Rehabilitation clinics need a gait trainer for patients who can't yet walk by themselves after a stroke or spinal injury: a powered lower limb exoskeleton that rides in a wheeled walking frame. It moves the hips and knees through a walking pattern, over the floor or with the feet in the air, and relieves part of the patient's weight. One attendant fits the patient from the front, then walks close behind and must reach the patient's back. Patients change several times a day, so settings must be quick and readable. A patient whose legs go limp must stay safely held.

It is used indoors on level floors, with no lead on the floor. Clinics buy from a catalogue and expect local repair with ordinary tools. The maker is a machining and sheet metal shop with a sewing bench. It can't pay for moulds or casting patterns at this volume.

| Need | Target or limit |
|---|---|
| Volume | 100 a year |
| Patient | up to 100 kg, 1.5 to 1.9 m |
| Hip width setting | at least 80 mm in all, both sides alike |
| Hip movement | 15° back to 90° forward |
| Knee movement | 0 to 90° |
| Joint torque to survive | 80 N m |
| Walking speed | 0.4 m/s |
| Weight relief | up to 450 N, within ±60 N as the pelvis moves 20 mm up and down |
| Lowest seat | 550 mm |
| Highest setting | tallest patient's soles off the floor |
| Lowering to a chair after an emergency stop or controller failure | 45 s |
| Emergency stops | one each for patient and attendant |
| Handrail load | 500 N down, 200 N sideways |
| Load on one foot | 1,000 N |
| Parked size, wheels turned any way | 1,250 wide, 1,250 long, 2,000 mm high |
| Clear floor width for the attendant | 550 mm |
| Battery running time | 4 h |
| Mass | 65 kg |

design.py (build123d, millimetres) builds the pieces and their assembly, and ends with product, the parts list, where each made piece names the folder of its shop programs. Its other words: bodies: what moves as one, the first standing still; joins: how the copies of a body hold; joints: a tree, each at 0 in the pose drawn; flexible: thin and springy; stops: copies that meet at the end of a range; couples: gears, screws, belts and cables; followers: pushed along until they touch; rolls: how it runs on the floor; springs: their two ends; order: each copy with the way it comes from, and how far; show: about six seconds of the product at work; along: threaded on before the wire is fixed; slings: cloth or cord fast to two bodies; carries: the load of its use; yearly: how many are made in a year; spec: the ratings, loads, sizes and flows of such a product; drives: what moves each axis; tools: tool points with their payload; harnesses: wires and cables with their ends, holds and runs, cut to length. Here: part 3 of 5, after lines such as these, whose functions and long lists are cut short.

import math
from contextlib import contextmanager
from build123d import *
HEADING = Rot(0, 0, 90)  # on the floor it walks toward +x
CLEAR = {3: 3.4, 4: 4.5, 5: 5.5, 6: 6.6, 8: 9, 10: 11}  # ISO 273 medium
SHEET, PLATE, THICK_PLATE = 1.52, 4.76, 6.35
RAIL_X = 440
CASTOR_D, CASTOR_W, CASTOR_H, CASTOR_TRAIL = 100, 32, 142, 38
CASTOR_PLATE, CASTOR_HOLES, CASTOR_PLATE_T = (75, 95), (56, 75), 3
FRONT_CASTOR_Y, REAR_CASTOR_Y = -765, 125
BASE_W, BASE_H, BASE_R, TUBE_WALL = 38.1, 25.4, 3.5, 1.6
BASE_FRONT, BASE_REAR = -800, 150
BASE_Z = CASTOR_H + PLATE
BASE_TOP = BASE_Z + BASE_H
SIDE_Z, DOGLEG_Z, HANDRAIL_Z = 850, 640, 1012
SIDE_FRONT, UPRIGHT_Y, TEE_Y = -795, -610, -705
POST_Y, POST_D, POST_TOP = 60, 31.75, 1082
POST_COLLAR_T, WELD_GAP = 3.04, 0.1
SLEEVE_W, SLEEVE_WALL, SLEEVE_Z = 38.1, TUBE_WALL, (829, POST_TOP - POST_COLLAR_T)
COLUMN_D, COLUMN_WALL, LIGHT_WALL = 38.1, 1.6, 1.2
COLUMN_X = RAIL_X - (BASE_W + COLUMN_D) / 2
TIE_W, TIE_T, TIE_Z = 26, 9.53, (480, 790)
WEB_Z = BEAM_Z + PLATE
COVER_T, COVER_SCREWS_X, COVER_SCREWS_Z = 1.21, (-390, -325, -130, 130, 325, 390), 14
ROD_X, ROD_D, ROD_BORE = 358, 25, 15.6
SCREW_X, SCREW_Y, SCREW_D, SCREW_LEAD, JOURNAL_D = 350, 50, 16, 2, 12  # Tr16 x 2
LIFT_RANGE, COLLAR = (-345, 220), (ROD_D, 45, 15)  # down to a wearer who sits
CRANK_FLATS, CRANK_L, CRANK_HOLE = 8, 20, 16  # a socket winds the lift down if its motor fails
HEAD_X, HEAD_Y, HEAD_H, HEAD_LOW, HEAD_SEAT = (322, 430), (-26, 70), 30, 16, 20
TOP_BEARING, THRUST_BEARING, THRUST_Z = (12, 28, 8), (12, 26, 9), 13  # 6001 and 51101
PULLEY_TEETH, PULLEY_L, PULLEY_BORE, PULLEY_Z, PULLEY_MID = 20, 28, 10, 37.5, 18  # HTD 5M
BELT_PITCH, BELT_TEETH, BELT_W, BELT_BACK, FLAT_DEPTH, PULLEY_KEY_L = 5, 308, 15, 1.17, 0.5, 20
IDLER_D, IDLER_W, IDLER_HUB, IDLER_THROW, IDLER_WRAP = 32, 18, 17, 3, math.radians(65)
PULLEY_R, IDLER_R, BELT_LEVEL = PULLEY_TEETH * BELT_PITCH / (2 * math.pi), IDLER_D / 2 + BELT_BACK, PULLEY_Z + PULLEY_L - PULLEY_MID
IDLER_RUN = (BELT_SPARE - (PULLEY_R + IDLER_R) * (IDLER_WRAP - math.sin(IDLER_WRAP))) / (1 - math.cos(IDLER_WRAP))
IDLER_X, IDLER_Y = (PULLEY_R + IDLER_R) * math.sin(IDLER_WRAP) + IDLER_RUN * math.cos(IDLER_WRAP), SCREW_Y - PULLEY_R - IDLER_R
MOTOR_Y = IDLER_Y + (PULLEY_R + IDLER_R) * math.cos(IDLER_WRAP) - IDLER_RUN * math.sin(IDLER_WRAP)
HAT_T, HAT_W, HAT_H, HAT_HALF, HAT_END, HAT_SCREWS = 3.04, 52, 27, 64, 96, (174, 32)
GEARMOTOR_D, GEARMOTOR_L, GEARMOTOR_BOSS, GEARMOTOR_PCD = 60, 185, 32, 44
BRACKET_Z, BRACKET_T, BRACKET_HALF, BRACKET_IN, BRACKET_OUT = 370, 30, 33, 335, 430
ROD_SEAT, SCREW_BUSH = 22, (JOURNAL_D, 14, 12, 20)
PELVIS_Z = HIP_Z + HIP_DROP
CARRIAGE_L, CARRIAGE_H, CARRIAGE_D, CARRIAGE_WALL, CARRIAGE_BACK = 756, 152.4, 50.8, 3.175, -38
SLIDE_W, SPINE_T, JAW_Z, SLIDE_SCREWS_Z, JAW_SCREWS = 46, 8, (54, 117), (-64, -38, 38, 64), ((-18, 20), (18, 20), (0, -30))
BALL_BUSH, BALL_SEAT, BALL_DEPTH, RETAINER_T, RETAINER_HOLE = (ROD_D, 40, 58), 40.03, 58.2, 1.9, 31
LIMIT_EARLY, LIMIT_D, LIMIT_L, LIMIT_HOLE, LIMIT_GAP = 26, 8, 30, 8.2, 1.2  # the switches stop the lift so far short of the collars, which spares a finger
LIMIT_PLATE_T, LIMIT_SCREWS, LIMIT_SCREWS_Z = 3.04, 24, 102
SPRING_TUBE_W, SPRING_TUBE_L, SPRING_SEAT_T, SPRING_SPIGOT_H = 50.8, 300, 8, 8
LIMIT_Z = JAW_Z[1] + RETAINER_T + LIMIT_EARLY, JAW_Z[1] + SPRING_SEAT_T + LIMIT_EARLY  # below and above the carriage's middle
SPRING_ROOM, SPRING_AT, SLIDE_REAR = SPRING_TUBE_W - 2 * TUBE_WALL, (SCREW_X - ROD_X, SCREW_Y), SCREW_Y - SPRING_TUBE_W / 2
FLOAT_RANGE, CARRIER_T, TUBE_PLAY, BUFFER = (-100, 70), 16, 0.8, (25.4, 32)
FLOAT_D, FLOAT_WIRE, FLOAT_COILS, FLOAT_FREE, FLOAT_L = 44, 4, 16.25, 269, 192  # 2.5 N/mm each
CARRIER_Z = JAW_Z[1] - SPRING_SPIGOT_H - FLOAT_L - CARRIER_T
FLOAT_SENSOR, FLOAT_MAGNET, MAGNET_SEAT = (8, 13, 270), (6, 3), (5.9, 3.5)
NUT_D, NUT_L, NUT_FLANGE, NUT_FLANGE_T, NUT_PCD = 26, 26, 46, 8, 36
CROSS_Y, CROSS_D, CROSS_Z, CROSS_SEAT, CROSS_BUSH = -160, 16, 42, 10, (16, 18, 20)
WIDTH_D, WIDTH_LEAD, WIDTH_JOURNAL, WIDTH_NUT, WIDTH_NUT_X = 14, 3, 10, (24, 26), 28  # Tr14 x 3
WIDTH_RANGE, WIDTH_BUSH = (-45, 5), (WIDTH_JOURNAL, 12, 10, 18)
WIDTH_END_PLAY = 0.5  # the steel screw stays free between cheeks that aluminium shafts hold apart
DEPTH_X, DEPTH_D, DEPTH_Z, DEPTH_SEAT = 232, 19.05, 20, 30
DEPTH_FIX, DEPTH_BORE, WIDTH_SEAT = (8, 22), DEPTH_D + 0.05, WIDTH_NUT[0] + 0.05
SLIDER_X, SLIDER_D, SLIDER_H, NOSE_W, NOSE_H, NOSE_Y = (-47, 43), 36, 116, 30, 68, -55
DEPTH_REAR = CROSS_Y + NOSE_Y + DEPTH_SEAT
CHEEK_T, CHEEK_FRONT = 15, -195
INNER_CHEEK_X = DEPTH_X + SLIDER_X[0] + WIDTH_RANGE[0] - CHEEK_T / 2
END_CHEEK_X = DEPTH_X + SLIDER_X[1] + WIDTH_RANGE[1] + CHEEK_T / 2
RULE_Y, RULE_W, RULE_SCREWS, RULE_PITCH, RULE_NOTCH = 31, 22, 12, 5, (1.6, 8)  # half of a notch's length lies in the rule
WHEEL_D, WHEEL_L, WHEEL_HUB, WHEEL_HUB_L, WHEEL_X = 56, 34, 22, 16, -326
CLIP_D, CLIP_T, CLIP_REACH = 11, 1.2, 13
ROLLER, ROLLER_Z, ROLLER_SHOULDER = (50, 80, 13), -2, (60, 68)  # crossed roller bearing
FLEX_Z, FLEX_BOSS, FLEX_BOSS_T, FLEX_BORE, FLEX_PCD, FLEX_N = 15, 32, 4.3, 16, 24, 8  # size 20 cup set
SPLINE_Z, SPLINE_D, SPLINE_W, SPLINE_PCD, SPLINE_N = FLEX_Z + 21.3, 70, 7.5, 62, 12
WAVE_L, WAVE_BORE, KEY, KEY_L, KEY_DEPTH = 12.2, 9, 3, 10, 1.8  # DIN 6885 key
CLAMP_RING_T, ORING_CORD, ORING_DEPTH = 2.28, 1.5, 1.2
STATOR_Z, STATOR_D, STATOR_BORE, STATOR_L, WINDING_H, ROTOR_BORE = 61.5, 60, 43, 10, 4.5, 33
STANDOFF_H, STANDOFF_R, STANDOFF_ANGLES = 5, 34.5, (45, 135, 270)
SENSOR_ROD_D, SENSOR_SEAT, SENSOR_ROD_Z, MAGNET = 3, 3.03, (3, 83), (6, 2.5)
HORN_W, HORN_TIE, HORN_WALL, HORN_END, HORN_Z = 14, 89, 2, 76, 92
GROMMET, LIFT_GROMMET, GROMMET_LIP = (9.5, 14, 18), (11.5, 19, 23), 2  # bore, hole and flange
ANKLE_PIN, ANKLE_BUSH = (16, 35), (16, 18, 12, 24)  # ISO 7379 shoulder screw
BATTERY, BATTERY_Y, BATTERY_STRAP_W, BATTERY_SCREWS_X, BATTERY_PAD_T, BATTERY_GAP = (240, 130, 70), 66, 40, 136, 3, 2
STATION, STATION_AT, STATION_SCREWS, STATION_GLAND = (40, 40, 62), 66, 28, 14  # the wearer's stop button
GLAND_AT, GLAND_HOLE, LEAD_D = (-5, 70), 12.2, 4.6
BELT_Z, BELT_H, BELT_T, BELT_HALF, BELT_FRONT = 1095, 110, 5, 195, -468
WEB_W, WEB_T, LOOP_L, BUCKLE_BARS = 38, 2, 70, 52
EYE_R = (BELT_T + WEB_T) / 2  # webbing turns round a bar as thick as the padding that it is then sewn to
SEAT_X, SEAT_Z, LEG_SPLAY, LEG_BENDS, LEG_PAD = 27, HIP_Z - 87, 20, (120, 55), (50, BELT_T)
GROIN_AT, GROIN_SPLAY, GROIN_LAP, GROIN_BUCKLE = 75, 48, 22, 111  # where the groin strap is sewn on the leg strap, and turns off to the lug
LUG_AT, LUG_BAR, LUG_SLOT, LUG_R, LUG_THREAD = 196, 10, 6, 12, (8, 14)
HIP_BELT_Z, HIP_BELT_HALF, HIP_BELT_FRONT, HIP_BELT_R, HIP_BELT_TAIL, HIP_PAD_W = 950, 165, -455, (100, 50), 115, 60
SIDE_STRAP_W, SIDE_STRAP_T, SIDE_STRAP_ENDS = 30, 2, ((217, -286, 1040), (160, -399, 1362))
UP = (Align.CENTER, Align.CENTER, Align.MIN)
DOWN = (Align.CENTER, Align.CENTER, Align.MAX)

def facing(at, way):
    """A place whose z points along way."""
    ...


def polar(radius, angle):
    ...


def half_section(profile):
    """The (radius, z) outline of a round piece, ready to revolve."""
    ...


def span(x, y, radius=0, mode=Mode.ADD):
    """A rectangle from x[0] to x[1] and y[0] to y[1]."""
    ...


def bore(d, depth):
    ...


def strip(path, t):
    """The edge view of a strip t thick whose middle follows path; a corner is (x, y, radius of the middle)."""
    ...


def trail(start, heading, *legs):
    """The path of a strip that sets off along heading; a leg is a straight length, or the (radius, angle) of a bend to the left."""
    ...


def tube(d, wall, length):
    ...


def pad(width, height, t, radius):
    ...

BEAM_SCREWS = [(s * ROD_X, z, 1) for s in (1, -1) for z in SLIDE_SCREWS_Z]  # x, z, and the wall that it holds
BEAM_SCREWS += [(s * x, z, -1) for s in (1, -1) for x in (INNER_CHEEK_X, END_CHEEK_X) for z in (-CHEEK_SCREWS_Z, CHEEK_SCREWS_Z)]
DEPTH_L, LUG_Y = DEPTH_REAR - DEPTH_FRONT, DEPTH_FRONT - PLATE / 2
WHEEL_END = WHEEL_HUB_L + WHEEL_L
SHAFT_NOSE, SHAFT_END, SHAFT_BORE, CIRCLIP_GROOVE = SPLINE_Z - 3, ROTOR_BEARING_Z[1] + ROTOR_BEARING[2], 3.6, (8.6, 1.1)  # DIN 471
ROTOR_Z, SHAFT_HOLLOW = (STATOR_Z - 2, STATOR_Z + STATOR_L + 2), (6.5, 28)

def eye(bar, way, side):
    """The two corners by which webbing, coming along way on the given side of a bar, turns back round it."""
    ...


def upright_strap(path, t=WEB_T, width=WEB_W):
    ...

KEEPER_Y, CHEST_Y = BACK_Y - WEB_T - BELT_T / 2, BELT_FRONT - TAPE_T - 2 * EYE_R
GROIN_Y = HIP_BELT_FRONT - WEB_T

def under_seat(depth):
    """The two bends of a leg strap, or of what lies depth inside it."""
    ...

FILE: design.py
def make_sling_loop():
    """A lapped and sewn ring of webbing round the lug's bar, on the origin, and the buckle's."""
    ahead, down = LUG_Y - GROIN_Y, LUG_AT - LUG_BAR - GROIN_BUCKLE - BUCKLE_BARS / 2
    slant, turn = math.degrees(math.atan2(ahead, down)), (EYE_R, 90)
    tangent = 2 * EYE_R * math.tan(math.radians(slant / 2))
    run, neck, (y, z) = math.hypot(ahead, down) - tangent, LUG_BAR - tangent, polar(EYE_R, -slant)
    return upright_strap(trail((y - ahead, z - LUG_BAR - down), 90 - slant, run, (3 * EYE_R, slant), neck, turn, turn, neck, (EYE_R, -slant), run, turn, WEB_T + 0.1, turn, WEB_W))


def make_leg_pad():
    rear, front = under_seat((WEB_T + LEG_PAD[1]) / 2)
    return upright_strap([(rear[0], LEG_BENDS[0] + 8), rear, front, (front[0], GROIN_AT + 2 * GROIN_LAP)], *LEG_PAD[::-1])


def round_hips(depth):
    """The four bends of the hip belt, or of what lies depth inside it."""
    inset = (WEB_T - BELT_T) / 2 + depth
    x, front, back = HIP_BELT_HALF - depth, (HIP_BELT_FRONT + inset, HIP_BELT_R[0] - depth), (KEEPER_Y - inset, HIP_BELT_R[1] - depth)
    return [(-x, *front), (-x, *back), (x, *back), (x, *front)]


HIP_BUCKLE_Y = round_hips(0)[0][1] - EYE_R


def make_hip_belt():
    right, left = eye((-BUCKLE_BARS / 2, HIP_BUCKLE_Y), (1, 0), (0, -1)), eye((BUCKLE_BARS / 2, HIP_BUCKLE_Y), (-1, 0), (0, 1))
    with BuildPart() as belt:
        extrude(strip([(-HIP_BELT_TAIL, HIP_BUCKLE_Y - EYE_R), *right, *round_hips(0), *left, (HIP_BELT_TAIL, HIP_BUCKLE_Y - EYE_R)], WEB_T), WEB_W / 2, both=True)
    return belt.part


def make_hip_pad():
    bends = round_hips(BELT_T / 2)
    with BuildPart() as part:
        extrude(strip([(-10, bends[0][1]), *bends, (10, bends[0][1])], BELT_T - WEB_T), HIP_PAD_W / 2, both=True)
    return part.part


def make_side_strap():
    return pad(math.dist(*SIDE_STRAP_ENDS), SIDE_STRAP_W, SIDE_STRAP_T, 2)


# ---- Bought parts

CAP_HEAD = {3: (5.5, 2.5), 4: (7, 3), 5: (8.5, 4), 6: (10, 5), 8: (13, 6), 10: (16, 8)}  # ISO 4762: head, key
BUTTON_HEAD = {3: (5.7, 1.65, 2), 4: (7.6, 2.2, 2.5), 5: (9.5, 2.75, 3), 6: (10.5, 3.3, 4), 8: (14, 4.4, 5)}  # ISO 7380: head, height, key
LOCK_NUT = {6: (10, 5.2, 7), 12: (18, 10.8, 14.4)}  # ISO 7040: flats, hexagon, height
WASHER = {4: (4.3, 9, 0.8), 6: (6.4, 12, 1.6)}  # ISO 7089
THIN_NUT = {8: (13, 4), 12: (18, 6)}  # ISO 4035: flats, height
CLINCH = {4: (5.4, 7.9, 2), 6: (8.7, 11, 4)}  # shank, body, height


def key_socket(z, flats, depth):
    with BuildSketch(Plane.XY.offset(z)) as hexagon:
        RegularPolygon(flats / 2, 6, major_radius=False)
    extrude(hexagon.sketch, -depth, mode=Mode.SUBTRACT)


def make_ring(inside, outside, width):
    return tube(outside, (outside - inside) / 2, width)


def make_cap_screw(d, length):
    head, key = CAP_HEAD[d]
    with BuildPart() as screw:
        revolve(half_section([(0, -length), (0.4 * d, -length), (d / 2, 0.1 * d - length), (d / 2, 0), (head / 2, 0), (head / 2, 0.9 * d), (head / 2 - 0.1 * d, d), (0, d)]))
        key_socket(d, key, 0.55 * d)
    return screw.part


def make_button_screw(d, length):
    head, height, key = BUTTON_HEAD[d]
    with BuildPart() as screw:
        with BuildSketch(Plane.XZ):
            with BuildLine():
                Polyline((0.65 * key, height), (0, height), (0, -length), (0.4 * d, -length), (d / 2, 0.1 * d - length), (d / 2, 0), (head / 2, 0), (head / 2, 0.2 * height))
                RadiusArc((head / 2, 0.2 * height), (0.65 * key, height), -0.6 * head)
            make_face()
        revolve()
        key_socket(height, key, 0.6 * height)
    return screw.part


def make_set_screw(d, length):
    with BuildPart() as screw:
        revolve(half_section([(0, -length), (0.4 * d, -length), (d / 2, 0.1 * d - length), (d / 2, 0), (0, 0)]))
        key_socket(0, d / 2, 0.39 * length)
    return screw.part


def make_lock_nut(d):
    flats, hexagon, height = LOCK_NUT[d]
    with BuildPart() as nut:
        with BuildSketch():
            RegularPolygon(flats / 2, 6, major_radius=False)
        extrude(amount=hexagon)
        with Locations((0, 0, hexagon)):
            Cone(0.47 * flats, 0.4 * flats, height - hexagon, align=UP)
        Hole(d / 2)
    return nut.part


def make_thin_nut(d):
    with BuildPart() as nut:
        with BuildSketch():
            RegularPolygon(THIN_NUT[d][0] / 2, 6, major_radius=False)
            Circle(d / 2, mode=Mode.SUBTRACT)
        extrude(amount=THIN_NUT[d][1])
    return nut.part


def make_dowel(d, length):
    with BuildPart() as pin:
        Cylinder(d / 2, length, align=UP)
        chamfer(pin.edges().filter_by(GeomType.CIRCLE), 0.6)
    return pin.part


def make_flanged_bush(inside, outside, length, flange):
    """The flange lies on z = 0."""
    with BuildPart() as bush:
        Cylinder(flange / 2, 1, align=UP)
        Cylinder(outside / 2, length - 1, align=DOWN)
        Hole(inside / 2 + 0.025)
    return bush.part


def make_wrapped_bush(inside, outside, length):
    return make_ring(inside + 0.05, outside + 0.04, length)  # as sold, tight in an H7 bore


def make_tube_plug(width, height, wall, radius):
    with BuildPart() as plug:
        with BuildSketch():
            RectangleRounded(width, height, radius)
        extrude(amount=3)
        chamfer(plug.edges().group_by(Axis.Z)[-1], 1.5)
        with BuildSketch():
            RectangleRounded(width - 2 * wall, height - 2 * wall, 3)
            RectangleRounded(width - 2 * wall - 4, height - 2 * wall - 4, 1, mode=Mode.SUBTRACT)
        extrude(amount=-10)
    return plug.part


def make_post_plug():
    r, inside = POST_D / 2, POST_D / 2 - LIGHT_WALL
    with BuildPart() as plug:
        revolve(half_section([(0, 0), (inside - 2, 0), (inside - 2, -10), (inside, -10), (inside, 0), (r, 0), (r, 1.5), (r - 1.5, 3), (0, 3)]))
    return plug.part


CASTOR_RACE, CASTOR_CROWN, CASTOR_FORK, FORK_T, CASTOR_AXLE = 64, -13, 44, 2.5, 10
AXLE_AT = (CASTOR_TRAIL, CASTOR_D / 2 - CASTOR_H)
PEDAL_AT = (CASTOR_TRAIL + 20, CASTOR_D - CASTOR_H + 8)
THREAD_GUARD = [(12, CASTOR_FORK / 2 + 0.5), (37, CASTOR_W / 2 + 0.5), (37, CASTOR_W / 2 - 0.3), (12, CASTOR_FORK / 2 - 0.3)]


def make_castor_plate():
    with BuildPart() as plate:
        with BuildSketch():
            RectangleRounded(*CASTOR_PLATE, 8)
            with GridLocations(*CASTOR_HOLES, 2, 2):
                Circle(CLEAR[6] / 2, mode=Mode.SUBTRACT)
        extrude(amount=-CASTOR_PLATE_T)
        under = CASTOR_CROWN - FORK_T - 0.05  # upper race, and the king pin riveted under the fork
        revolve(half_section([(0, -1), (23, -1), (29.5, -7.95), (6, -7.95), (6, under), (9, under), (6, under - 3), (0, under - 3)]))
    return plate.part


def make_castor_fork(braked):
    with BuildPart() as fork:
        leg, crown = (CASTOR_FORK + FORK_T) / 2, CASTOR_CROWN - FORK_T / 2
        extrude(Plane.XZ * strip([(-leg, -CASTOR_H), (-leg, crown, 5), (leg, crown, 5), (leg, -CASTOR_H)], FORK_T), CASTOR_D, both=True)
        with BuildSketch(Plane.YZ) as side:
            y, z = AXLE_AT
            Polygon((-CASTOR_RACE / 2, 0), (-CASTOR_RACE / 2, -26), (y - 8, z - 13), (y + 12, z - 13), (PEDAL_AT[0] + (10 if braked else -12), PEDAL_AT[1] + 4), (CASTOR_RACE / 2, CASTOR_CROWN), (CASTOR_RACE / 2, 0), align=None)
            fillet(side.vertices().filter_by(lambda v: v.Y < -20), 9)
        extrude(amount=CASTOR_FORK, both=True, mode=Mode.INTERSECT)
        with Locations((0, 0, CASTOR_CROWN)):
            Cone(CASTOR_RACE / 2, 29.5, 5, align=UP)  # lower race
        bore(12.1, 20)
        with Locations(facing((0, *AXLE_AT), (1, 0, 0))):
            Cylinder(CASTOR_AXLE / 2, CASTOR_FORK + 21)
        for side in (1, -1):  # axle bolt's head and nut, and the thread guards
            with BuildSketch(Plane((side * (CASTOR_FORK / 2 + FORK_T), *AXLE_AT), z_dir=(side, 0, 0))):
                RegularPolygon(8, 6, major_radius=False)
            extrude(amount=6.5)
            with Locations(facing((0, *AXLE_AT), (side, 0, 0))):
                add(Solid.revolve(half_section(THREAD_GUARD), 360, Axis.Z))
        if braked:
            with Locations(facing((0, *PEDAL_AT), (1, 0, 0))):
                Cylinder(2.5, CASTOR_FORK + 2 * FORK_T + 2)
    return fork.part


def make_castor_wheel():
    with BuildPart() as wheel:
        Cylinder(CASTOR_D / 2, CASTOR_W)
        fillet(wheel.edges().filter_by(GeomType.CIRCLE), 8)
        with Locations((0, 0, CASTOR_W / 2), (0, 0, -CASTOR_W / 2)):
            Cylinder(38, 2, mode=Mode.SUBTRACT)
            Cylinder(33, 19, mode=Mode.SUBTRACT)
        Cylinder(11, CASTOR_FORK - 0.4)
        Hole(CASTOR_AXLE / 2 + 0.05)
    return wheel.part


def make_castor_pedal():
    with BuildPart() as pedal:
        with BuildSketch(Plane.YZ):
            add(strip([(0, 0), (18, -2, 12), (52, -10)], 2.6))
        extrude(amount=CASTOR_FORK / 2 - 0.4, both=True)
        with Locations(Plane.YZ):
            Cylinder(4.5, CASTOR_FORK - 0.8)
            Hole(2.5)
    return pedal.part


ROD_FOOT = BRACKET_Z + BRACKET_T / 2 - ROD_SEAT
SCREW_FOOT, SCREW_COLLAR = BRACKET_Z - BRACKET_T / 2 - WEB_Z, BRACKET_Z + BRACKET_T / 2 + 2 - WEB_Z
THRUST_TOP, SCREW_TOP = THRUST_Z + THRUST_BEARING[2], PULLEY_Z + PULLEY_L


def make_guide_rod():
    return make_ring(ROD_BORE, ROD_D, WEB_Z + HEAD_SEAT - ROD_FOOT)


def shaft_flat(d, start, end):
    with Locations((d / 2 - FLAT_DEPTH, 0, start)):
        Box(d, d, end - start, align=(Align.MIN, Align.CENTER, Align.MIN), mode=Mode.SUBTRACT)


PULLEY_KEY = Plane((0, PULLEY_BORE / 2 - KEY_DEPTH, PULLEY_L / 2), (0, 0, 1), (0, 1, 0))


def pulley_seat(z):
    """A keyway, and a flat for the set screw."""
    shaft_flat(PULLEY_BORE, z + PULLEY_L - PULLEY_HUB[1], z + PULLEY_L)
    with BuildSketch(Pos(0, 0, z) * PULLEY_KEY.location) as keyway:
        SlotOverall(PULLEY_KEY_L, KEY)
    extrude(keyway.sketch, KEY, mode=Mode.SUBTRACT)


def make_lift_screw():
    """It hangs from its top journal; z = 0 is under the top bearing."""
    r, journal, nose = SCREW_D / 2, JOURNAL_D / 2, PULLEY_BORE / 2
    with BuildPart() as screw:
        revolve(half_section([(0, SCREW_FOOT), (journal, SCREW_FOOT), (journal, SCREW_COLLAR), (r, SCREW_COLLAR), (r, 0),
                              (journal, 0), (journal, PULLEY_Z), (nose, PULLEY_Z), (nose, SCREW_TOP), (0, SCREW_TOP)]))
        pulley_seat(PULLEY_Z)
        with BuildSketch(Plane.XY.offset(SCREW_TOP)):
            RegularPolygon(CRANK_FLATS / 2, 6, major_radius=False, rotation=30)
        extrude(amount=CRANK_L)
    return screw.part


def make_lift_nut():
    with BuildPart() as nut:
        Cylinder(NUT_D / 2, NUT_L, align=UP)
        Cylinder(NUT_FLANGE / 2, NUT_FLANGE_T, align=DOWN)
        Hole(SCREW_D / 2 + 0.05)
        with PolarLocations(NUT_PCD / 2, 4, 45):
            Hole(CLEAR[5] / 2)
    return nut.part


def make_ball_ring(size, outer):
    inside, outside, width = size
    part = inside + 0.32 * (outside - inside)
    with BuildPart() as ring:
        add(make_ring(part + 0.1, outside, width) if outer else make_ring(inside, part, width))
        if outer:
            with Locations((0, 0, 0), (0, 0, width)):
                Cylinder(outside / 2 - 0.16 * (outside - inside), 0.6, mode=Mode.SUBTRACT)
    return ring.part


def make_thrust_race(upper):
    inside, outside, height = THRUST_BEARING
    return make_ring(inside, outside, height / 3) if upper else make_ring(inside + 1, outside, 2 * height / 3)


PULLEY_OD, PULLEY_HUB, PULLEY_FLANGE, PULLEY_GROOVE = 30.69, (23, 8), (36, 1.5), (3.15, 2.16)


def make_pulley():
    with BuildPart() as pulley:
        with BuildSketch(Plane.XY.offset(PULLEY_HUB[1])):
            Circle(PULLEY_OD / 2)
            with PolarLocations(PULLEY_OD / 2, PULLEY_TEETH):
                SlotOverall(2 * PULLEY_GROOVE[1], PULLEY_GROOVE[0], mode=Mode.SUBTRACT)
        extrude(amount=PULLEY_L - PULLEY_HUB[1])
        with Locations((0, 0, PULLEY_HUB[1]), (0, 0, PULLEY_L - PULLEY_FLANGE[1])):
            Cylinder(PULLEY_FLANGE[0] / 2, PULLEY_FLANGE[1], align=UP)
        Cylinder(PULLEY_HUB[0] / 2, PULLEY_HUB[1], align=UP)
        Hole(PULLEY_BORE / 2)
        Box(KEY, PULLEY_BORE / 2 + 1.4, PULLEY_L, align=(Align.CENTER, Align.MAX, Align.MIN), mode=Mode.SUBTRACT)
        with Locations(facing((PULLEY_HUB[0] / 2, 0, PULLEY_HUB[1] / 2), (1, 0, 0))):
            bore(4, PULLEY_HUB[0] / 2)
    return pulley.part


BELT_RUNS = [(SCREW_X, 0), (math.pi * PULLEY_R, -PULLEY_R), (SCREW_X - IDLER_X, 0), (IDLER_WRAP * IDLER_R, IDLER_R), (IDLER_RUN, 0), (IDLER_WRAP * PULLEY_R, -PULLEY_R)]  # length, radius


def on_belt(along, depth):
    """A point of the belt's left half: along its pitch line from the middle of the rear strand, and depth inside it."""
    at, heading = Vector(0, SCREW_Y + PULLEY_R), 0
    for length, radius in BELT_RUNS:
        run = max(min(along, length), 0)
        turn = math.degrees(run / radius) if radius else 0
        at += Vector(polar(2 * radius * math.sin(math.radians(turn / 2)) if radius else run, heading + turn / 2))
        along, heading = along - length, heading + turn
    return at + Vector(polar(depth, heading - 90))


def make_timing_belt():
    land, tooth, half = 0.57, [(-1.5, 0), (-0.9, 1.8), (0.9, 1.8), (1.5, 0)], BELT_TEETH * BELT_PITCH / 2
    teeth = [(k * BELT_PITCH + u, h) for k in range(BELT_TEETH // 2 + 1) for u, h in tooth][2:-2]
    with BuildPart() as belt:
        with BuildSketch():
            with BuildLine():
                Polyline(on_belt(0, -BELT_BACK), *[on_belt(along, land + h) for along, h in [(0, tooth[1][1]), *teeth, (half, tooth[1][1])]], on_belt(half, -BELT_BACK))
                start = 0
                for length, radius in BELT_RUNS:
                    a, b, c = [on_belt(start + k * length / 2, -BELT_BACK) for k in range(3)]
                    ThreePointArc(a, b, c) if radius else Line(a, c)
                    start += length
            make_face()
            mirror(about=Plane.YZ)
        extrude(amount=BELT_W / 2, both=True)
    return belt.part


IDLER_Z = BELT_LEVEL - HAT_H - HAT_T  # the roller's middle, over its foot
IDLER_H = IDLER_Z + IDLER_W / 2 + 5


def make_idler_hub():
    """Its screw stands off centre: a turn of the hexagon tightens the belt."""
    with BuildPart() as hub:
        Cylinder(IDLER_HUB / 2 + 2, IDLER_Z - IDLER_W / 2 - 0.1, align=UP)
        Cylinder(IDLER_HUB / 2, IDLER_H, align=UP)
        with BuildSketch(Plane.XY.offset(IDLER_H)):
            RegularPolygon(19 / 2, 6, major_radius=False)
        extrude(amount=-4.9)
        with Locations((IDLER_THROW, 0)):
            Hole(6.2 / 2)
    return hub.part

def make_limit_switch():
    """Its face lies on z = 0."""
    with BuildPart() as switch:
        Cylinder(LIMIT_D / 2, LIMIT_L, align=UP)
        Cylinder(3, LIMIT_L + 4, align=UP)
    return switch.part


def make_float_sensor():
    """It hangs from z = 0, and reads the carrier's magnet through the wall of the spring tube."""
    with BuildPart() as sensor:
        Box(*FLOAT_SENSOR, align=DOWN)
        fillet(sensor.edges().filter_by(Axis.Z), 1)
        with Locations(facing((0, 0, -SPRING_SPIGOT_H / 2), (1, 0, 0))):
            Hole(CLEAR[4] / 2)
    return sensor.part


def make_hole_plug():
    r = CRANK_HOLE / 2
    with BuildPart() as plug:
        revolve(half_section([(0, 0), (r - 1.2, 0), (r - 1.2, -7), (r - 0.4, -7), (r + 0.4, -COVER_T - 0.1), (r, -COVER_T - 0.1), (r, 0), (r + 2, 0), (r + 1, 1.2), (0, 1.2)]))
        with PolarLocations(0, 3, angular_range=180):
            Box(3 * r, 2, 7, align=DOWN, mode=Mode.SUBTRACT)
    return plug.part


GLANDS = ((-7, 12), (7, 9))  # x and length: power, signal


def make_gear_motor():
    with BuildPart() as case:
        Cylinder(GEARMOTOR_D / 2, GEARMOTOR_L, align=DOWN)
        fillet(case.edges().group_by(Axis.Z)[0], 4)
        for x, length in GLANDS:
            with Locations((x, 0, -GEARMOTOR_L)):
                Cylinder(6, length, align=DOWN)
        Cylinder(GEARMOTOR_BOSS / 2, 3, align=UP)
        Cylinder(PULLEY_BORE / 2 + 0.025, 40, mode=Mode.SUBTRACT)
        with PolarLocations(GEARMOTOR_PCD / 2, 4, 45):
            bore(5, 10)
    return case.part


def make_gear_motor_shaft():
    with BuildPart() as shaft:
        with Locations((0, 0, -19.9)):
            Cylinder(PULLEY_BORE / 2, SCREW_TOP - HAT_H + 19.9, align=UP)
        pulley_seat(PULLEY_Z - HAT_H)
    return shaft.part


CHEEK_IN = END_CHEEK_X - CHEEK_T / 2
CROSS_L = 2 * (CHEEK_IN + CROSS_SEAT)


def make_cross_shaft():
    with BuildPart() as shaft:
        Cylinder(CROSS_D / 2, CROSS_L)
        chamfer(shaft.edges().filter_by(GeomType.CIRCLE), 1)
        with Locations(*[facing((0, 0, side * CROSS_L / 2), (0, 0, side)) for side in (1, -1)]):
            bore(6, 15)
    return shaft.part


def make_width_screw():
    """z points to the handwheel."""
    r, journal, shoulder, end = WIDTH_D / 2, WIDTH_JOURNAL / 2, CHEEK_IN - 1 - WIDTH_END_PLAY / 2, WHEEL_END - WHEEL_X
    with BuildPart() as screw:
        revolve(half_section([(0, -CHEEK_IN - CHEEK_T), (journal, -CHEEK_IN - CHEEK_T), (journal, -shoulder), (r, -shoulder), (r, shoulder), (journal, shoulder), (journal, end), (0, end)]))
        shaft_flat(WIDTH_JOURNAL, -WHEEL_X, end)
    return screw.part


def make_width_nut():
    with BuildPart() as nut:
        Cylinder(WIDTH_NUT[0] / 2, WIDTH_NUT[1])
        Hole(WIDTH_D / 2 + 0.05)
    return nut.part


def make_roller_ring(outer):
    inside, outside, width = ROLLER
    middle, gap = (inside + outside) / 4, 0.03 if outer else 0
    race = [(middle + gap, 0), (middle + gap, width / 2 - 3), (middle + 3 + gap, width / 2), (middle + gap, width / 2 + 3), (middle + gap, width)]
    back = (outside if outer else inside) / 2
    with BuildPart() as ring:
        revolve(half_section([*race, (back, width), (back, 0)]))
    return ring.part


SEAL_W, SEAL_Z = 4, -8


def make_shaft_seal():
    lip, outside = ROLLER_SHOULDER[0] / 2 - 0.15, ROLLER_SHOULDER[1] / 2
    with BuildPart() as seal:
        revolve(half_section([(outside, 0), (outside, SEAL_W), (outside - 1.5, SEAL_W), (outside - 1.5, 1.2), (lip + 1.6, 1.2), (lip + 1, 3.5), (lip, 3), (lip + 0.8, 0)]))
    return seal.part


def make_o_ring():
    with BuildPart() as ring:
        Torus((SPLINE_D + ORING_CORD) / 2, ORING_CORD / 2)
    return ring.part


SPLINE_PITCH_R = 25.4


def make_circular_spline():
    with BuildPart() as ring:
        Cylinder(SPLINE_D / 2, SPLINE_W, align=UP)
        chamfer(ring.edges().filter_by(GeomType.CIRCLE), 0.5)
        Hole(SPLINE_PITCH_R + 0.05)
        with PolarLocations(SPLINE_PCD / 2, SPLINE_N):
            Hole(3.5 / 2)
    return ring.part


def make_flexspline():
    r, low, boss = SPLINE_PITCH_R - 0.2, FLEX_Z - SPLINE_Z, FLEX_BOSS / 2
    with BuildPart() as cup:
        revolve(half_section([(FLEX_BORE / 2, low), (boss, low), (boss, low + 0.3), (r - 2.4, low + 0.3), (r - 0.3, low + 2.4), (r - 0.3, -0.6), (r, 0), (r, SPLINE_W), (r - 0.9, SPLINE_W),
                              (r - 0.9, low + 2.7), (r - 2.7, low + 0.9), (boss, low + 0.9), (boss, low + FLEX_BOSS_T), (FLEX_BORE / 2, low + FLEX_BOSS_T)]))
        with PolarLocations(FLEX_PCD / 2, FLEX_N):
            Hole(CLEAR[5] / 2)
    return cup.part


def make_wave_generator():
    with BuildPart() as plug:
        r, top = SPLINE_PITCH_R - 1.15, SPLINE_W - 0.3
        revolve(half_section([(WAVE_BORE / 2, 0), (r, 0), (r, top), (22.2, top), (22.2, 5), (19.4, 5), (19.4, top), (10.5, top), (10.5, WAVE_L), (WAVE_BORE / 2, WAVE_L)]))
        Box(KEY, WAVE_BORE / 2 + 1.4, WAVE_L, align=(Align.CENTER, Align.MIN, Align.MIN), mode=Mode.SUBTRACT)
    return plug.part


def make_key(length):
    with BuildPart() as key:
        with BuildSketch():
            SlotOverall(length, KEY)
        extrude(amount=KEY)
    return key.part


def make_circlip():
    with BuildPart() as clip:
        with BuildSketch():
            with Locations((0, 0.3)):
                Circle(5.8)
            span((-3, 3), (-7.6, -3), 1)
            Circle(CIRCLIP_GROOVE[0] / 2, mode=Mode.SUBTRACT)
            span((-0.4, 0.4), (-8, 0), mode=Mode.SUBTRACT)
            with Locations((-1.7, -6.1), (1.7, -6.1)):
                Circle(0.6, mode=Mode.SUBTRACT)
        extrude(amount=1)
    return clip.part


HALL_TOP = STATOR_L + WINDING_H + 1.2


def make_stator():
    with BuildPart() as stator:
        inner, outer, top = STATOR_BORE / 2 + 1.3, STATOR_D / 2 - 1.8, STATOR_L + WINDING_H
        revolve(half_section([(STATOR_BORE / 2, 0), (inner, 0), (inner + 1, -WINDING_H), (outer - 1, -WINDING_H), (outer, 0), (STATOR_D / 2, 0),
                              (STATOR_D / 2, STATOR_L), (outer, STATOR_L), (outer - 1, top), (inner + 1, top), (inner, STATOR_L), (STATOR_BORE / 2, STATOR_L)]))
        with BuildSketch(Plane.XY.offset(top)):  # the Hall sensors' board
            Circle(outer - 0.7)
            Circle(inner - 0.9, mode=Mode.SUBTRACT)
            span((-STATOR_D, 12), (-STATOR_D, STATOR_D), mode=Mode.SUBTRACT)
        extrude(amount=HALL_TOP - top)
    return stator.part


def make_rotor():
    return make_ring(ROTOR_BORE, STATOR_BORE - 1.2, ROTOR_Z[1] - ROTOR_Z[0])


def make_encoder_magnet():
    with BuildPart() as magnet:
        Cylinder(MAGNET[0] / 2, MAGNET[1], align=UP)
        chamfer(magnet.edges().filter_by(GeomType.CIRCLE), 0.15)
    return magnet.part


def make_board_standoff():
    with BuildPart() as standoff:
        with BuildSketch():
            RegularPolygon(5.5 / 2, 6, major_radius=False)
        extrude(amount=STANDOFF_H)
        Cylinder(3 / 2, 8, align=DOWN)
        with Locations((0, 0, STANDOFF_H)):
            bore(3, 4.2)
    return standoff.part


def make_shoulder_screw():
    r, length = ANKLE_PIN[0] / 2, ANKLE_PIN[1]
    with BuildPart() as screw:
        revolve(half_section([(0, -18), (5, -18), (6, -17), (6, -3), (4.7, -3), (4.7, 0), (r, 0), (r, length), (12, length), (12, length + 10), (11, length + 11), (0, length + 11)]))
        key_socket(length + 11, 8, 6.2)
    return screw.part


def make_clinch_nut(d):
    shank, body, height = CLINCH[d]
    with BuildPart() as nut:
        Cylinder(body / 2, height, align=UP)
        Cylinder(shank / 2, 0.9, align=DOWN)
        Hole(d / 2)
    return nut.part


def make_buckle():
    with BuildPart() as buckle:
        with BuildSketch(Plane.XZ):
            RectangleRounded(WEB_W + 12, BUCKLE_BARS + 8, 3)
            Rectangle(WEB_W + 2, 2 * BUCKLE_BARS, mode=Mode.SUBTRACT)
            RectangleRounded(WEB_W + 18, 12, 2.5)  # the two release levers
        extrude(amount=BELT_T / 2 + 0.3, both=True)
        with BuildSketch(Plane.XZ):
            RectangleRounded(WEB_W + 6, BUCKLE_BARS - 20, 6)
        extrude(amount=4.3, both=True)
        with Locations(Plane.YZ), GridLocations(0, BUCKLE_BARS, 1, 2):
            Cylinder(BELT_T / 2, WEB_W + 4)
    return buckle.part


def make_cable_gland():
    with BuildPart() as gland:
        revolve(half_section([(4, -8), (6, -8), (6, 5.5), (8.4, 5.5), (8.4, 16), (6, 22), (LEAD_D / 2, 22), (LEAD_D / 2, 10), (4, 10)]))
        with BuildSketch():
            RegularPolygon(15 / 2, 6, major_radius=False)
            Circle(4, mode=Mode.SUBTRACT)
        extrude(amount=3.5)
    return gland.part


def make_grommet(cable, hole, flange):
    """The wall that it sits in lies under z = 0."""
    with BuildPart() as grommet:
        with Locations((0, 0, -HORN_WALL / 2)):
            Cylinder(flange / 2, HORN_WALL + 2 * GROMMET_LIP)
            fillet(grommet.edges().filter_by(GeomType.CIRCLE), 1.2)
            Cylinder(flange / 2, HORN_WALL, mode=Mode.SUBTRACT)
            Cylinder(hole / 2, HORN_WALL)
        Hole(cable / 2)
    return grommet.part


def make_battery():
    with BuildPart() as pack:
        Box(*BATTERY, align=UP)
        fillet(pack.edges(), 4)
    return pack.part


STOP_DEEP, STOP_BLOCKS = 47, (20, 38)
STATION_THREADS = [(0, -STATION[1] / 2, (side * STATION_SCREWS - STATION[2]) / 2) for side in (1, -1)]


def make_stop_body():
    with BuildPart() as body:
        Cylinder(29.5 / 2, 11, align=UP)
        fillet(body.edges().group_by(Axis.Z)[-1], 1.2)
        Cylinder(22 / 2, 13, align=DOWN)
    return body.part


def make_stop_station():
    """The head stands on z = 0, and the lead leaves at the other end."""
    with BuildPart() as case:
        Box(*STATION, align=DOWN)
        fillet(case.edges(), 4)
        Cylinder(29.5 / 2, 11, align=UP)
        Cylinder(6, STATION[2] + STATION_GLAND, align=DOWN)
        with Locations(*[facing(at, (0, -1, 0)) for at in STATION_THREADS]):
            bore(4, 8)
    return case.part


def make_stop_head():
    with BuildPart() as head:
        with Locations((0, 0, 20)):
            Cylinder(40 / 2, 19, align=UP)
            fillet(head.edges().group_by(Axis.Z)[-1], 9.5)
            Cylinder(9, 9, align=DOWN)
    return head.part


def make_stop_contacts():
    with BuildPart() as contacts:
        with Locations((0, 0, -13)):
            Box(29.5, 29.5, 6, align=DOWN)
            Box(*STOP_BLOCKS, STOP_DEEP - 13, align=DOWN)
        with Locations(Pos(0, 0, -STOP_DEEP) * Rot(180, 0, 0)), GridLocations(10, 28, 2, 2):
            bore(6.5, 1)  # terminal screws
    return contacts.part


def make_rocker_switch():
    with BuildPart() as switch:
        Box(21, 15, 2, align=UP)
        Box(19, 12.7, 11, align=DOWN)
        with BuildSketch(Plane.XZ):
            Polygon((-8.3, 2), (8.3, 2), (8.3, 5.1), (-8.3, 3), align=None)
        extrude(amount=5, both=True)
        with GridLocations(7, 0, 2, 1):
            Box(0.8, 4.8, 17.1, align=DOWN)
    return switch.part


TOGGLE_CASE, TOGGLE_TABS, TOGGLE_TAB_L = (29, 19, 20), (9.5, 10.5), 8


def make_lift_switch():
    with BuildPart() as switch:
        Box(*TOGGLE_CASE, align=DOWN)
        revolve(half_section([(0, 0), (6, 0), (6, 12), (2, 12), (3, 27), (2, 29.5), (0, 29.5)]))
        with Locations((0, 0, -TOGGLE_CASE[2])), GridLocations(*TOGGLE_TABS, 3, 2):
            Box(0.8, 6.3, TOGGLE_TAB_L, align=DOWN)
    return switch.part


def make_cable_clip():
    """The cable runs along y above the origin; the screw stands at +x."""
    with BuildPart() as clip:
        with BuildSketch(Plane.XZ):
            span((0, CLIP_REACH + 5), (0, 2 * CLIP_T))
            with Locations((0, CLIP_D / 2 + CLIP_T)):
                Circle(CLIP_D / 2 + CLIP_T)
                Circle(CLIP_D / 2, mode=Mode.SUBTRACT)
        extrude(amount=5, both=True)
        with Locations((CLIP_REACH, 0)):
            Hole(4.4 / 2)
    return clip.part


# ---- Where each copy stands, what it moves with, and when it is fitted

AT, BODIES, JOINS, JOINTS, STOPS, COUPLES, DRIVES, SPRINGS, FOLLOWERS, SLINGS, ORDER = {}, {"frame": []}, [], [], [], [], [], [], [], [], []
BENCHES = [ORDER]
SIDES = {"left": 1, "right": -1}
ABOVE, BELOW, FRONT, BEHIND, FLIP = (0, 0, 1), (0, 0, -1), (0, -1, 0), (0, 1, 0), Rot(180, 0, 0)


def point(place, at=(0, 0, 0)):
    return [round(v, 4) for v in (place * Pos(*at)).position]


def toward(place, way=ABOVE):
    return [round(v, 6) for v in (place * Pos(*way)).position - place.position]


def on_floor(vector):
    """A point or direction of the wearer's frame, as the product stands."""
    return point(HEADING, vector)


def handed(s):
    """The right side's copy is the left one turned over."""
    return Rot(0, 90 - 90 * s, 0)


def circle(pcd, count, z, start=0):
    return [Pos(*polar(pcd / 2, start + 360 * k / count), z) for k in range(count)]


def grid(dx, dy, z=0, nx=2, ny=2):
    return [Pos((i - (nx - 1) / 2) * dx, (j - (ny - 1) / 2) * dy, z) for i in range(nx) for j in range(ny)]


def put(name, body, place, **joins):
    AT.setdefault(name, []).append(HEADING * place)
    copy = f"{name}-{len(AT[name])}"
    BODIES.setdefault(body, []).append(copy)
    for kind, others in joins.items():
        JOINS.extend([copy, other, kind] for other in ([others] if isinstance(others, str) else others))
    return copy


def step(copies, way, travel=60):
    BENCHES[-1].append({"put": list(copies), "from": on_floor(way), "travel": travel} if BENCHES[-1] else {"put": list(copies)})


def thread_in(copies, *path):
    """A step whose way in has corners; the moves are counted from its place outward."""
    BENCHES[-1].append({"put": list(copies), "path": [on_floor(move) for move in path]})


def fit(name, body, place, way=None, travel=60, **joins):
    """One copy in a step of its own; it comes from its own +z unless told otherwise."""
    copy = put(name, body, place, **joins)
    step([copy], way or toward(place), travel)
    return copy


def lace(name, body, place, **joins):
    """Webbing is threaded where it lies."""
    copy = put(name, body, place, **joins)
    BENCHES[-1].append({"put": [copy], "in_place": "threaded"})
    return copy


def wind_on(place, lead):
    """The last step is screwed along its way."""
    BENCHES[-1][-1].update(lead=lead, at=on_floor(point(place)))


def spring(name, ends, place, length, way=None, travel=80):
    SPRINGS.append({"copy": fit(name, ends[0], place, way, travel), "from": [ends[0], point(HEADING * place)], "to": [ends[1], point(HEADING * place, (0, 0, length))]})


def screws(name, body, places, washer=None, travel=60):
    if washer:
        screws(f"Washer M{washer}", body, places, travel=travel)
        places = [place * Pos(0, 0, WASHER[washer][2]) for place in places]
    copies = [put(name, body, place) for place in places]
    step(copies, toward(places[0]), travel)
    return copies


@contextmanager
def group(name, way, travel=80, then=()):
    """What is fitted inside this block is built aside, and goes in as one; then are the further moves of its way out."""
    BENCHES.append([])
    yield
    ORDER.insert(sum("group" in entry for entry in ORDER), {"group": name, "steps": BENCHES.pop()})
    if then:
        thread_in(["@" + name], Vector(way) * travel, *then)
    else:
        step(["@" + name], way, travel)


def joint(name, kind, on, moves, place, axis, **more):
    JOINTS.append({"name": name, "type": kind, "on": on, "moves": moves, "at": on_floor(point(place)), "axis": on_floor(axis), **more})


def stops(name, travel, *pairs):
    STOPS.extend({"joint": name, "at": end, "between": list(pair)} for end, pair in zip(travel, pairs))


WHEELS = []


def castor(name, place, pad_copy, braked):
    axle = place * facing((0, *AXLE_AT), (1, 0, 0))
    kind = "Rear castor" if braked else "Front castor"
    parts = [put(f"{kind} plate", "frame", place), put(f"{kind} fork", f"{name} fork", place), put(f"{kind} wheel", f"{name} wheel", axle)]
    pedal = [put("Rear castor pedal", f"{name} pedal", place * Pos(0, *PEDAL_AT))] if braked else []
    step(parts + pedal, BELOW)
    for at in grid(*CASTOR_HOLES, -CASTOR_PLATE_T):
        fit("Lock nut M6", "frame", place * at * FLIP, toward(place, (math.copysign(1, at.position.X), 0, 0)))
    screws("Button screw M6x16", "frame", [place * at for at in grid(*CASTOR_HOLES, PLATE)])
    joint(f"{name} swivel", "hinge", "frame", f"{name} fork", place, ABOVE)
    joint(f"{name} wheel", "hinge", f"{name} fork", f"{name} wheel", axle, (1, 0, 0))
    if braked:
        joint(f"{name} brake", "hinge", f"{name} fork", f"{name} pedal", place * Pos(0, *PEDAL_AT), (-1, 0, 0), range=[0, 15], holds_by=pedal + parts[1:2])
    WHEELS.append([f"{name} wheel", parts[2]])


def side_frame(side, s):
    x = s * RAIL_X
    rail_place = Plane((x, BASE_REAR, BASE_Z + BASE_H / 2), (1, 0, 0), FRONT).location
    rail = fit("Base rail", "frame", rail_place)
    front = fit("Front pad", "frame", Pos(x, FRONT_CASTOR_Y, CASTOR_H), BELOW, weld=rail)
    rear = fit("Rear pad", "frame", Pos(x, REAR_CASTOR_Y, CASTOR_H + PLATE / 2) * handed(s) * Pos(0, 0, -PLATE / 2), BELOW, weld=rail)
    post = fit("Rear post", "frame", Pos(x, POST_Y, BASE_TOP), weld=rail)
    column = fit("Column", "frame", Pos(s * COLUMN_X, 0, BASE_Z), weld=(rail, rear))
    fit("Column plug", "frame", Pos(s * COLUMN_X, 0, WEB_Z + HEAD_SEAT), solder=column)  # silver brazed, so that no bead stands in the head's seat
    for z in TIE_Z:
        fit("Tie plate", "frame", Plane((s * COLUMN_X, 0, z), (x - s * COLUMN_X, POST_Y, 0), ABOVE).location, travel=950, weld=(column, post))
    collar = fit("Post collar", "frame", Pos(x, POST_Y, SLEEVE_Z[0] - POST_COLLAR_T), travel=300, weld=post)
    sleeve = fit("Post sleeve", "frame", Pos(x, POST_Y, SLEEVE_Z[0]), travel=300, weld=collar)
    fit("Post collar", "frame", Pos(x, POST_Y, SLEEVE_Z[1]), weld=(post, sleeve))
    with group(f"{side} rails", FRONT):
        side_tube = fit("Side tube", "frame", Pos(x, 0, 0))
        tee = fit("Tee sleeve", "frame", Pos(x, TEE_Y, SIDE_Z) * Rot(0, 0, 90), BEHIND, 800, weld=side_tube)
        handrail = fit("Handrail", "frame", Pos(x, 0, 0), weld=tee)
    JOINS.extend([[side_tube, sleeve, "weld"], [side_tube, rail, "weld"], [handrail, sleeve, "weld"]])
    fit("Post plug", "frame", Pos(x, POST_Y, POST_TOP), press=post)
    for end in (FLIP, Pos(0, 0, BASE_REAR - BASE_FRONT)):
        fit("Rail plug", "frame", rail_place * end, press=rail)
    castor(f"{side} front", Pos(x, FRONT_CASTOR_Y, CASTOR_H) * Rot(0, 0, 180), front, False)
    castor(f"{side} rear", Pos(x, REAR_CASTOR_Y, CASTOR_H), rear, True)
    return column


PELVIS = Pos(0, CROSS_Y, PELVIS_Z)


def cheek_place(x, s):
    return PELVIS * Plane((s * x, 0, 0), BEHIND, (-s, 0, 0)).location


def end_cheek(side, s):
    with group(f"{side} end cheek", (s, 0, 0)):
        cheek = fit("End cheek", "carriage", cheek_place(END_CHEEK_X, s))
        fit("Flanged bush 10", "carriage", cheek_place(CHEEK_IN, s), press=cheek)
    return cheek


DEPTH_RODS = {}


def on_rod(s, out, along, z=DEPTH_Z):
    """The place of a screw that crosses a depth rod."""
    return facing((s * (DEPTH_X + out), DEPTH_REAR - along, PELVIS_Z + z), (s, 0, 0))


def hip_slider(side, s):
    """The nut is run on from its own end of the screw, and locked in the slider once both hips stand alike."""
    body, place = f"{side} pelvis", PELVIS * Pos(s * DEPTH_X, 0, 0) * handed(s)
    with group(f"{side} slider", (s, 0, 0), 220):
        slider = fit("Hip slider", body, place)
        for x, way in zip(SLIDER_X, (-1, 1)):
            for z in (-CROSS_Z, CROSS_Z):
                fit("Wrapped bush 16", body, place * facing((x, 0, z), (way, 0, 0)) * Pos(0, 0, -CROSS_BUSH[2] - 1), press=slider)
        for z in (-DEPTH_Z, DEPTH_Z):
            DEPTH_RODS[side] = fit("Depth rod", body, Plane((s * DEPTH_X, DEPTH_REAR, PELVIS_Z + z), ABOVE, FRONT).location)
        screws("Button screw M6x20, thread lock", body, [on_rod(s, NOSE_W / 2, along, z) for along in DEPTH_FIX for z in (-DEPTH_Z, DEPTH_Z)])
    nut = fit("Width nut", body, place * facing((WIDTH_NUT_X, 0, 0), (1, 0, 0)), travel=150, glue=slider)
    wind_on(place, s * WIDTH_LEAD)
    screws("Set screw M6x6", body, [place * facing((WIDTH_NUT_X, -WIDTH_NUT[0] / 2 - 6, 0), FRONT)])
    joint(f"{side} width", "slide", "carriage", body, place, (s, 0, 0), range=list(WIDTH_RANGE))
    COUPLES.append({"follows": f"{side} width", "drive": "hip width", "ratio": WIDTH_LEAD / 360, "between": [nut, "Width screw-1"], "unit": True})
    return slider


def width_unit():
    """A screw with a left and a right hand thread moves both hips on two shafts."""
    inner, sliders, ends = {"right": fit("Inner cheek", "carriage", cheek_place(INNER_CHEEK_X, -1))}, {}, {}
    screws("Cross shaft", "carriage", [PELVIS * facing((0, 0, z), (1, 0, 0)) for z in (-CROSS_Z, CROSS_Z)], travel=200)
    inner["left"] = fit("Inner cheek", "carriage", cheek_place(INNER_CHEEK_X, 1), (1, 0, 0), 200)
    axis = PELVIS * Plane((0, 0, 0), ABOVE, (-1, 0, 0)).location
    screw = fit("Width screw", "handwheel", axis, (1, 0, 0), 700)
    for side, s in SIDES.items():
        sliders[side], ends[side] = hip_slider(side, s), end_cheek(side, s)
        screws("Cap screw M6x16", "carriage", [PELVIS * facing((s * (CHEEK_IN + CHEEK_T), 0, z), (s, 0, 0)) for z in (-CROSS_Z, CROSS_Z)])
    fit("Handwheel", "handwheel", axis * Pos(0, 0, -WHEEL_X) * Rot(0, 0, -90))
    screws("Set screw M4x6, thread lock", "handwheel", [axis * facing((WIDTH_JOURNAL / 2 - FLAT_DEPTH + 6, 0, WHEEL_HUB_L / 2 - WHEEL_X), (1, 0, 0))], travel=20)
    rule = PELVIS * Plane((-INNER_CHEEK_X, RULE_Y, SLIDER_H / 2), (-1, 0, 0), ABOVE).location
    fit("Width rule", "carriage", rule)
    screws("Button screw M4x8", "carriage", [rule * at for at in grid(0, RULE_SCREWS, SHEET, nx=1)])
    joint("hip width", "hinge", "carriage", "handwheel", axis, (1, 0, 0), range=[end * 360 / WIDTH_LEAD for end in WIDTH_RANGE], holds_by=["Width nut-1", screw])
    for side in SIDES:
        stops(f"{side} width", WIDTH_RANGE, (sliders[side], inner[side]), (sliders[side], ends[side]))


LIFT_NUTS, LIFT_SCREWS = {}, {}
LIMIT_PLACES = {name: Plane((ROD_X, -COLLAR[1] / 2 - LIMIT_GAP, PELVIS_Z + z), (1, 0, 0), FRONT).location for name, z in (("top", LIMIT_Z[1]), ("bottom", -LIMIT_Z[0]))}
SENSOR_PLACE = Pos(SCREW_X - (SPRING_TUBE_W + FLOAT_SENSOR[0]) / 2, SCREW_Y, PELVIS_Z + JAW_Z[1])


def limit_switch(name, end):
    place, foot = LIMIT_PLACES[name], Plane((ROD_X, CARRIAGE_BACK, PELVIS_Z + end * LIMIT_SCREWS_Z), (end, 0, 0), FRONT).location
    with group(f"{name} switch", FRONT):
        face = place * Pos(0, 0, place.position.Y - CARRIAGE_BACK)
        fit("Switch bracket", "carriage", foot)
        fit("Limit switch", "carriage", place)
        fit("Thin nut M8x1", "carriage", face * Pos(0, 0, LIMIT_PLATE_T))
        fit("Thin nut M8x1", "carriage", face * FLIP)
    screws("Button screw M4x10", "carriage", [foot * at for at in grid(LIMIT_SCREWS, 0, LIMIT_PLATE_T, ny=1)])


def slide(side, s):
    """The carriage rests on a long spring over each lift nut, so that the pelvis rises and falls with the step.

     Each millimetre of float takes 5 N of the wearer's weight, up to 500 N;
    the buffers take the rest of a wearer who hangs in the sling."""
    body, middle, axis = f"{side} carrier", Pos(s * ROD_X, 0, PELVIS_Z), Pos(s * SCREW_X, SCREW_Y, PELVIS_Z)
    foot, top = axis * Pos(0, 0, CARRIER_Z), axis * Pos(0, 0, JAW_Z[1])
    block = fit("Slide block", "carriage", middle)
    for end in (Pos(), FLIP):
        fit("Ball bush", "carriage", middle * end * Pos(0, 0, JAW_Z[1] - BALL_DEPTH), travel=90)
    retainer = fit("Bush retainer", "carriage", middle * Pos(0, 0, -JAW_Z[1] - RETAINER_T / 2) * handed(s), BELOW)
    screws("Cap screw M5x10, thread lock", "carriage", [middle * Pos(*at, -JAW_Z[1] - RETAINER_T) * FLIP for at in JAW_SCREWS])
    plate = fit(f"{side.title()} spring seat", "carriage", middle * Pos(0, 0, JAW_Z[1]))
    screws("Cap screw M5x20, 12.9, thread lock", "carriage", [middle * Pos(*at, JAW_Z[1] + SPRING_SEAT_T) for at in JAW_SCREWS])
    fit("Spring tube", "carriage", top, BELOW, 260)
    outer, inner = [top * facing((way * SPRING_TUBE_W / 2, 0, -SPRING_SPIGOT_H / 2), (way, 0, 0)) for way in (s, -s)]
    fit("Button screw M4x8", "carriage", outer)
    if side == "left":
        fit("Float sensor", "carriage", SENSOR_PLACE, travel=60)
        fit("Cap screw M4x16, thread lock", "carriage", inner * Pos(0, 0, FLOAT_SENSOR[0]))
    else:
        fit("Button screw M4x8", "carriage", inner)
    with group(f"{side} carrier", BELOW, SPRING_TUBE_L + 20):
        carrier = fit("Nut carrier", body, foot)
        LIFT_NUTS[side] = fit("Lift nut", body, foot, BELOW)
        screws("Cap screw M5x20", body, [foot * at * FLIP for at in circle(NUT_PCD, 4, -NUT_FLANGE_T, 45)])
        if side == "left":
            fit("Float magnet", body, foot * facing(((TUBE_PLAY - SPRING_ROOM) / 2 + MAGNET_SEAT[1], 0, CARRIER_T / 2), (-1, 0, 0)), press=carrier)
        buffer = fit("Float buffer", body, foot * Pos(0, 0, CARRIER_T), press=LIFT_NUTS[side])
        spring("Float spring", (body, "carriage"), foot * Pos(0, 0, CARRIER_T), FLOAT_L, travel=120)
    rod = fit("Guide rod", "frame", Pos(s * ROD_X, 0, ROD_FOOT), travel=780)
    LIFT_SCREWS[side] = fit("Lift screw", f"{side} screw", Pos(s * SCREW_X, SCREW_Y, WEB_Z), travel=780)
    wind_on(foot, SCREW_LEAD)
    if side == "left":
        stops("float", FLOAT_RANGE, (plate, buffer))
        limit_switch("top", 1)
        limit_switch("bottom", -1)
        ends = (LIFT_RANGE[0] - JAW_Z[1] - RETAINER_T, BELOW), (LIFT_RANGE[1] + JAW_Z[1] + SPRING_SEAT_T, ABOVE)
        collars = [fit("Stop collar", "frame", middle * facing((0, 0, z), way), travel=250, clamp=rod) for z, way in ends]
        stops("lift", LIFT_RANGE, *zip(collars, (retainer, plate)))
        for z, way in ends:  # a second collar behind each keeps the switch tripped while the carriage floats on to the stop
            fit("Stop collar", "frame", middle * facing((0, 0, z), way) * Pos(0, 0, COLLAR[2]), travel=250, clamp=rod)


def carriage():
    middle = Pos(0, CARRIAGE_BACK - CARRIAGE_D / 2, PELVIS_Z)
    beam = fit("Carriage beam", "carriage", middle)

    def beam_screws(wall):
        screws("Cap screw M8x16, thread lock", "carriage", [middle * facing((x, wall * (CARRIAGE_D / 2 - CARRIAGE_WALL), z), (0, -wall, 0)) for x, z, held in BEAM_SCREWS if held == wall], travel=70)

    for side, s in SIDES.items():
        with group(f"{side} slide", BEHIND):
            slide(side, s)
    beam_screws(1)
    with group("width unit", FRONT):
        width_unit()
    beam_screws(-1)
    for side, s in SIDES.items():
        fit("Beam plug", "carriage", middle * Plane((s * CARRIAGE_L / 2, 0, 0), BEHIND, (s, 0, 0)).location, press=beam)


def belt_drive():
    """The belt goes slack over the three keyed pulleys; two eccentric rollers then wrap it round the motor's, and tighten it."""
    pulleys = {}
    for body, x, y in (("left screw", SCREW_X, SCREW_Y), ("right screw", -SCREW_X, SCREW_Y), ("motor shaft", 0, MOTOR_Y)):
        fit("Pulley key", body, Pos(x, y, WEB_Z + PULLEY_Z) * PULLEY_KEY.location, travel=8)
        place = Pos(x, y, WEB_Z + SCREW_TOP) * FLIP
        pulleys[body] = fit("Pulley", body, place, ABOVE)
        screws("Set screw M4x6, thread lock", body, [place * facing((PULLEY_BORE / 2 - FLAT_DEPTH + 6, 0, PULLEY_HUB[1] / 2), (1, 0, 0))], travel=12)
    belt = lace("Timing belt", "frame", Pos(0, 0, WEB_Z + BELT_LEVEL))
    for name, body in (("right screw", "right screw"), ("lift motor", "motor shaft")):
        COUPLES.append({"follows": name, "drive": "left screw", "between": [pulleys[body], pulleys["left screw"]], "belt": belt, "ratio": 1})
    for side, s in SIDES.items():
        body, foot = f"{side} idler", Pos(s * IDLER_X, IDLER_Y, WEB_Z + HAT_H + HAT_T) * Rot(0, 0, 90 - 90 * s)
        roller = put("Idler roller", body, foot * Pos(0, 0, IDLER_Z - IDLER_W / 2))
        thread_in([put("Idler hub", "frame", foot), roller], (s * 4, -6, 0), (0, 0, 60))
        screws("Cap screw M6x40", "frame", [foot * Pos(IDLER_THROW, 0, IDLER_H)])
        joint(body, "hinge", "frame", body, foot, ABOVE)
        COUPLES.append({"follows": body, "drive": "lift motor", "between": [roller, pulleys["motor shaft"]], "belt": belt, "crossed": True})
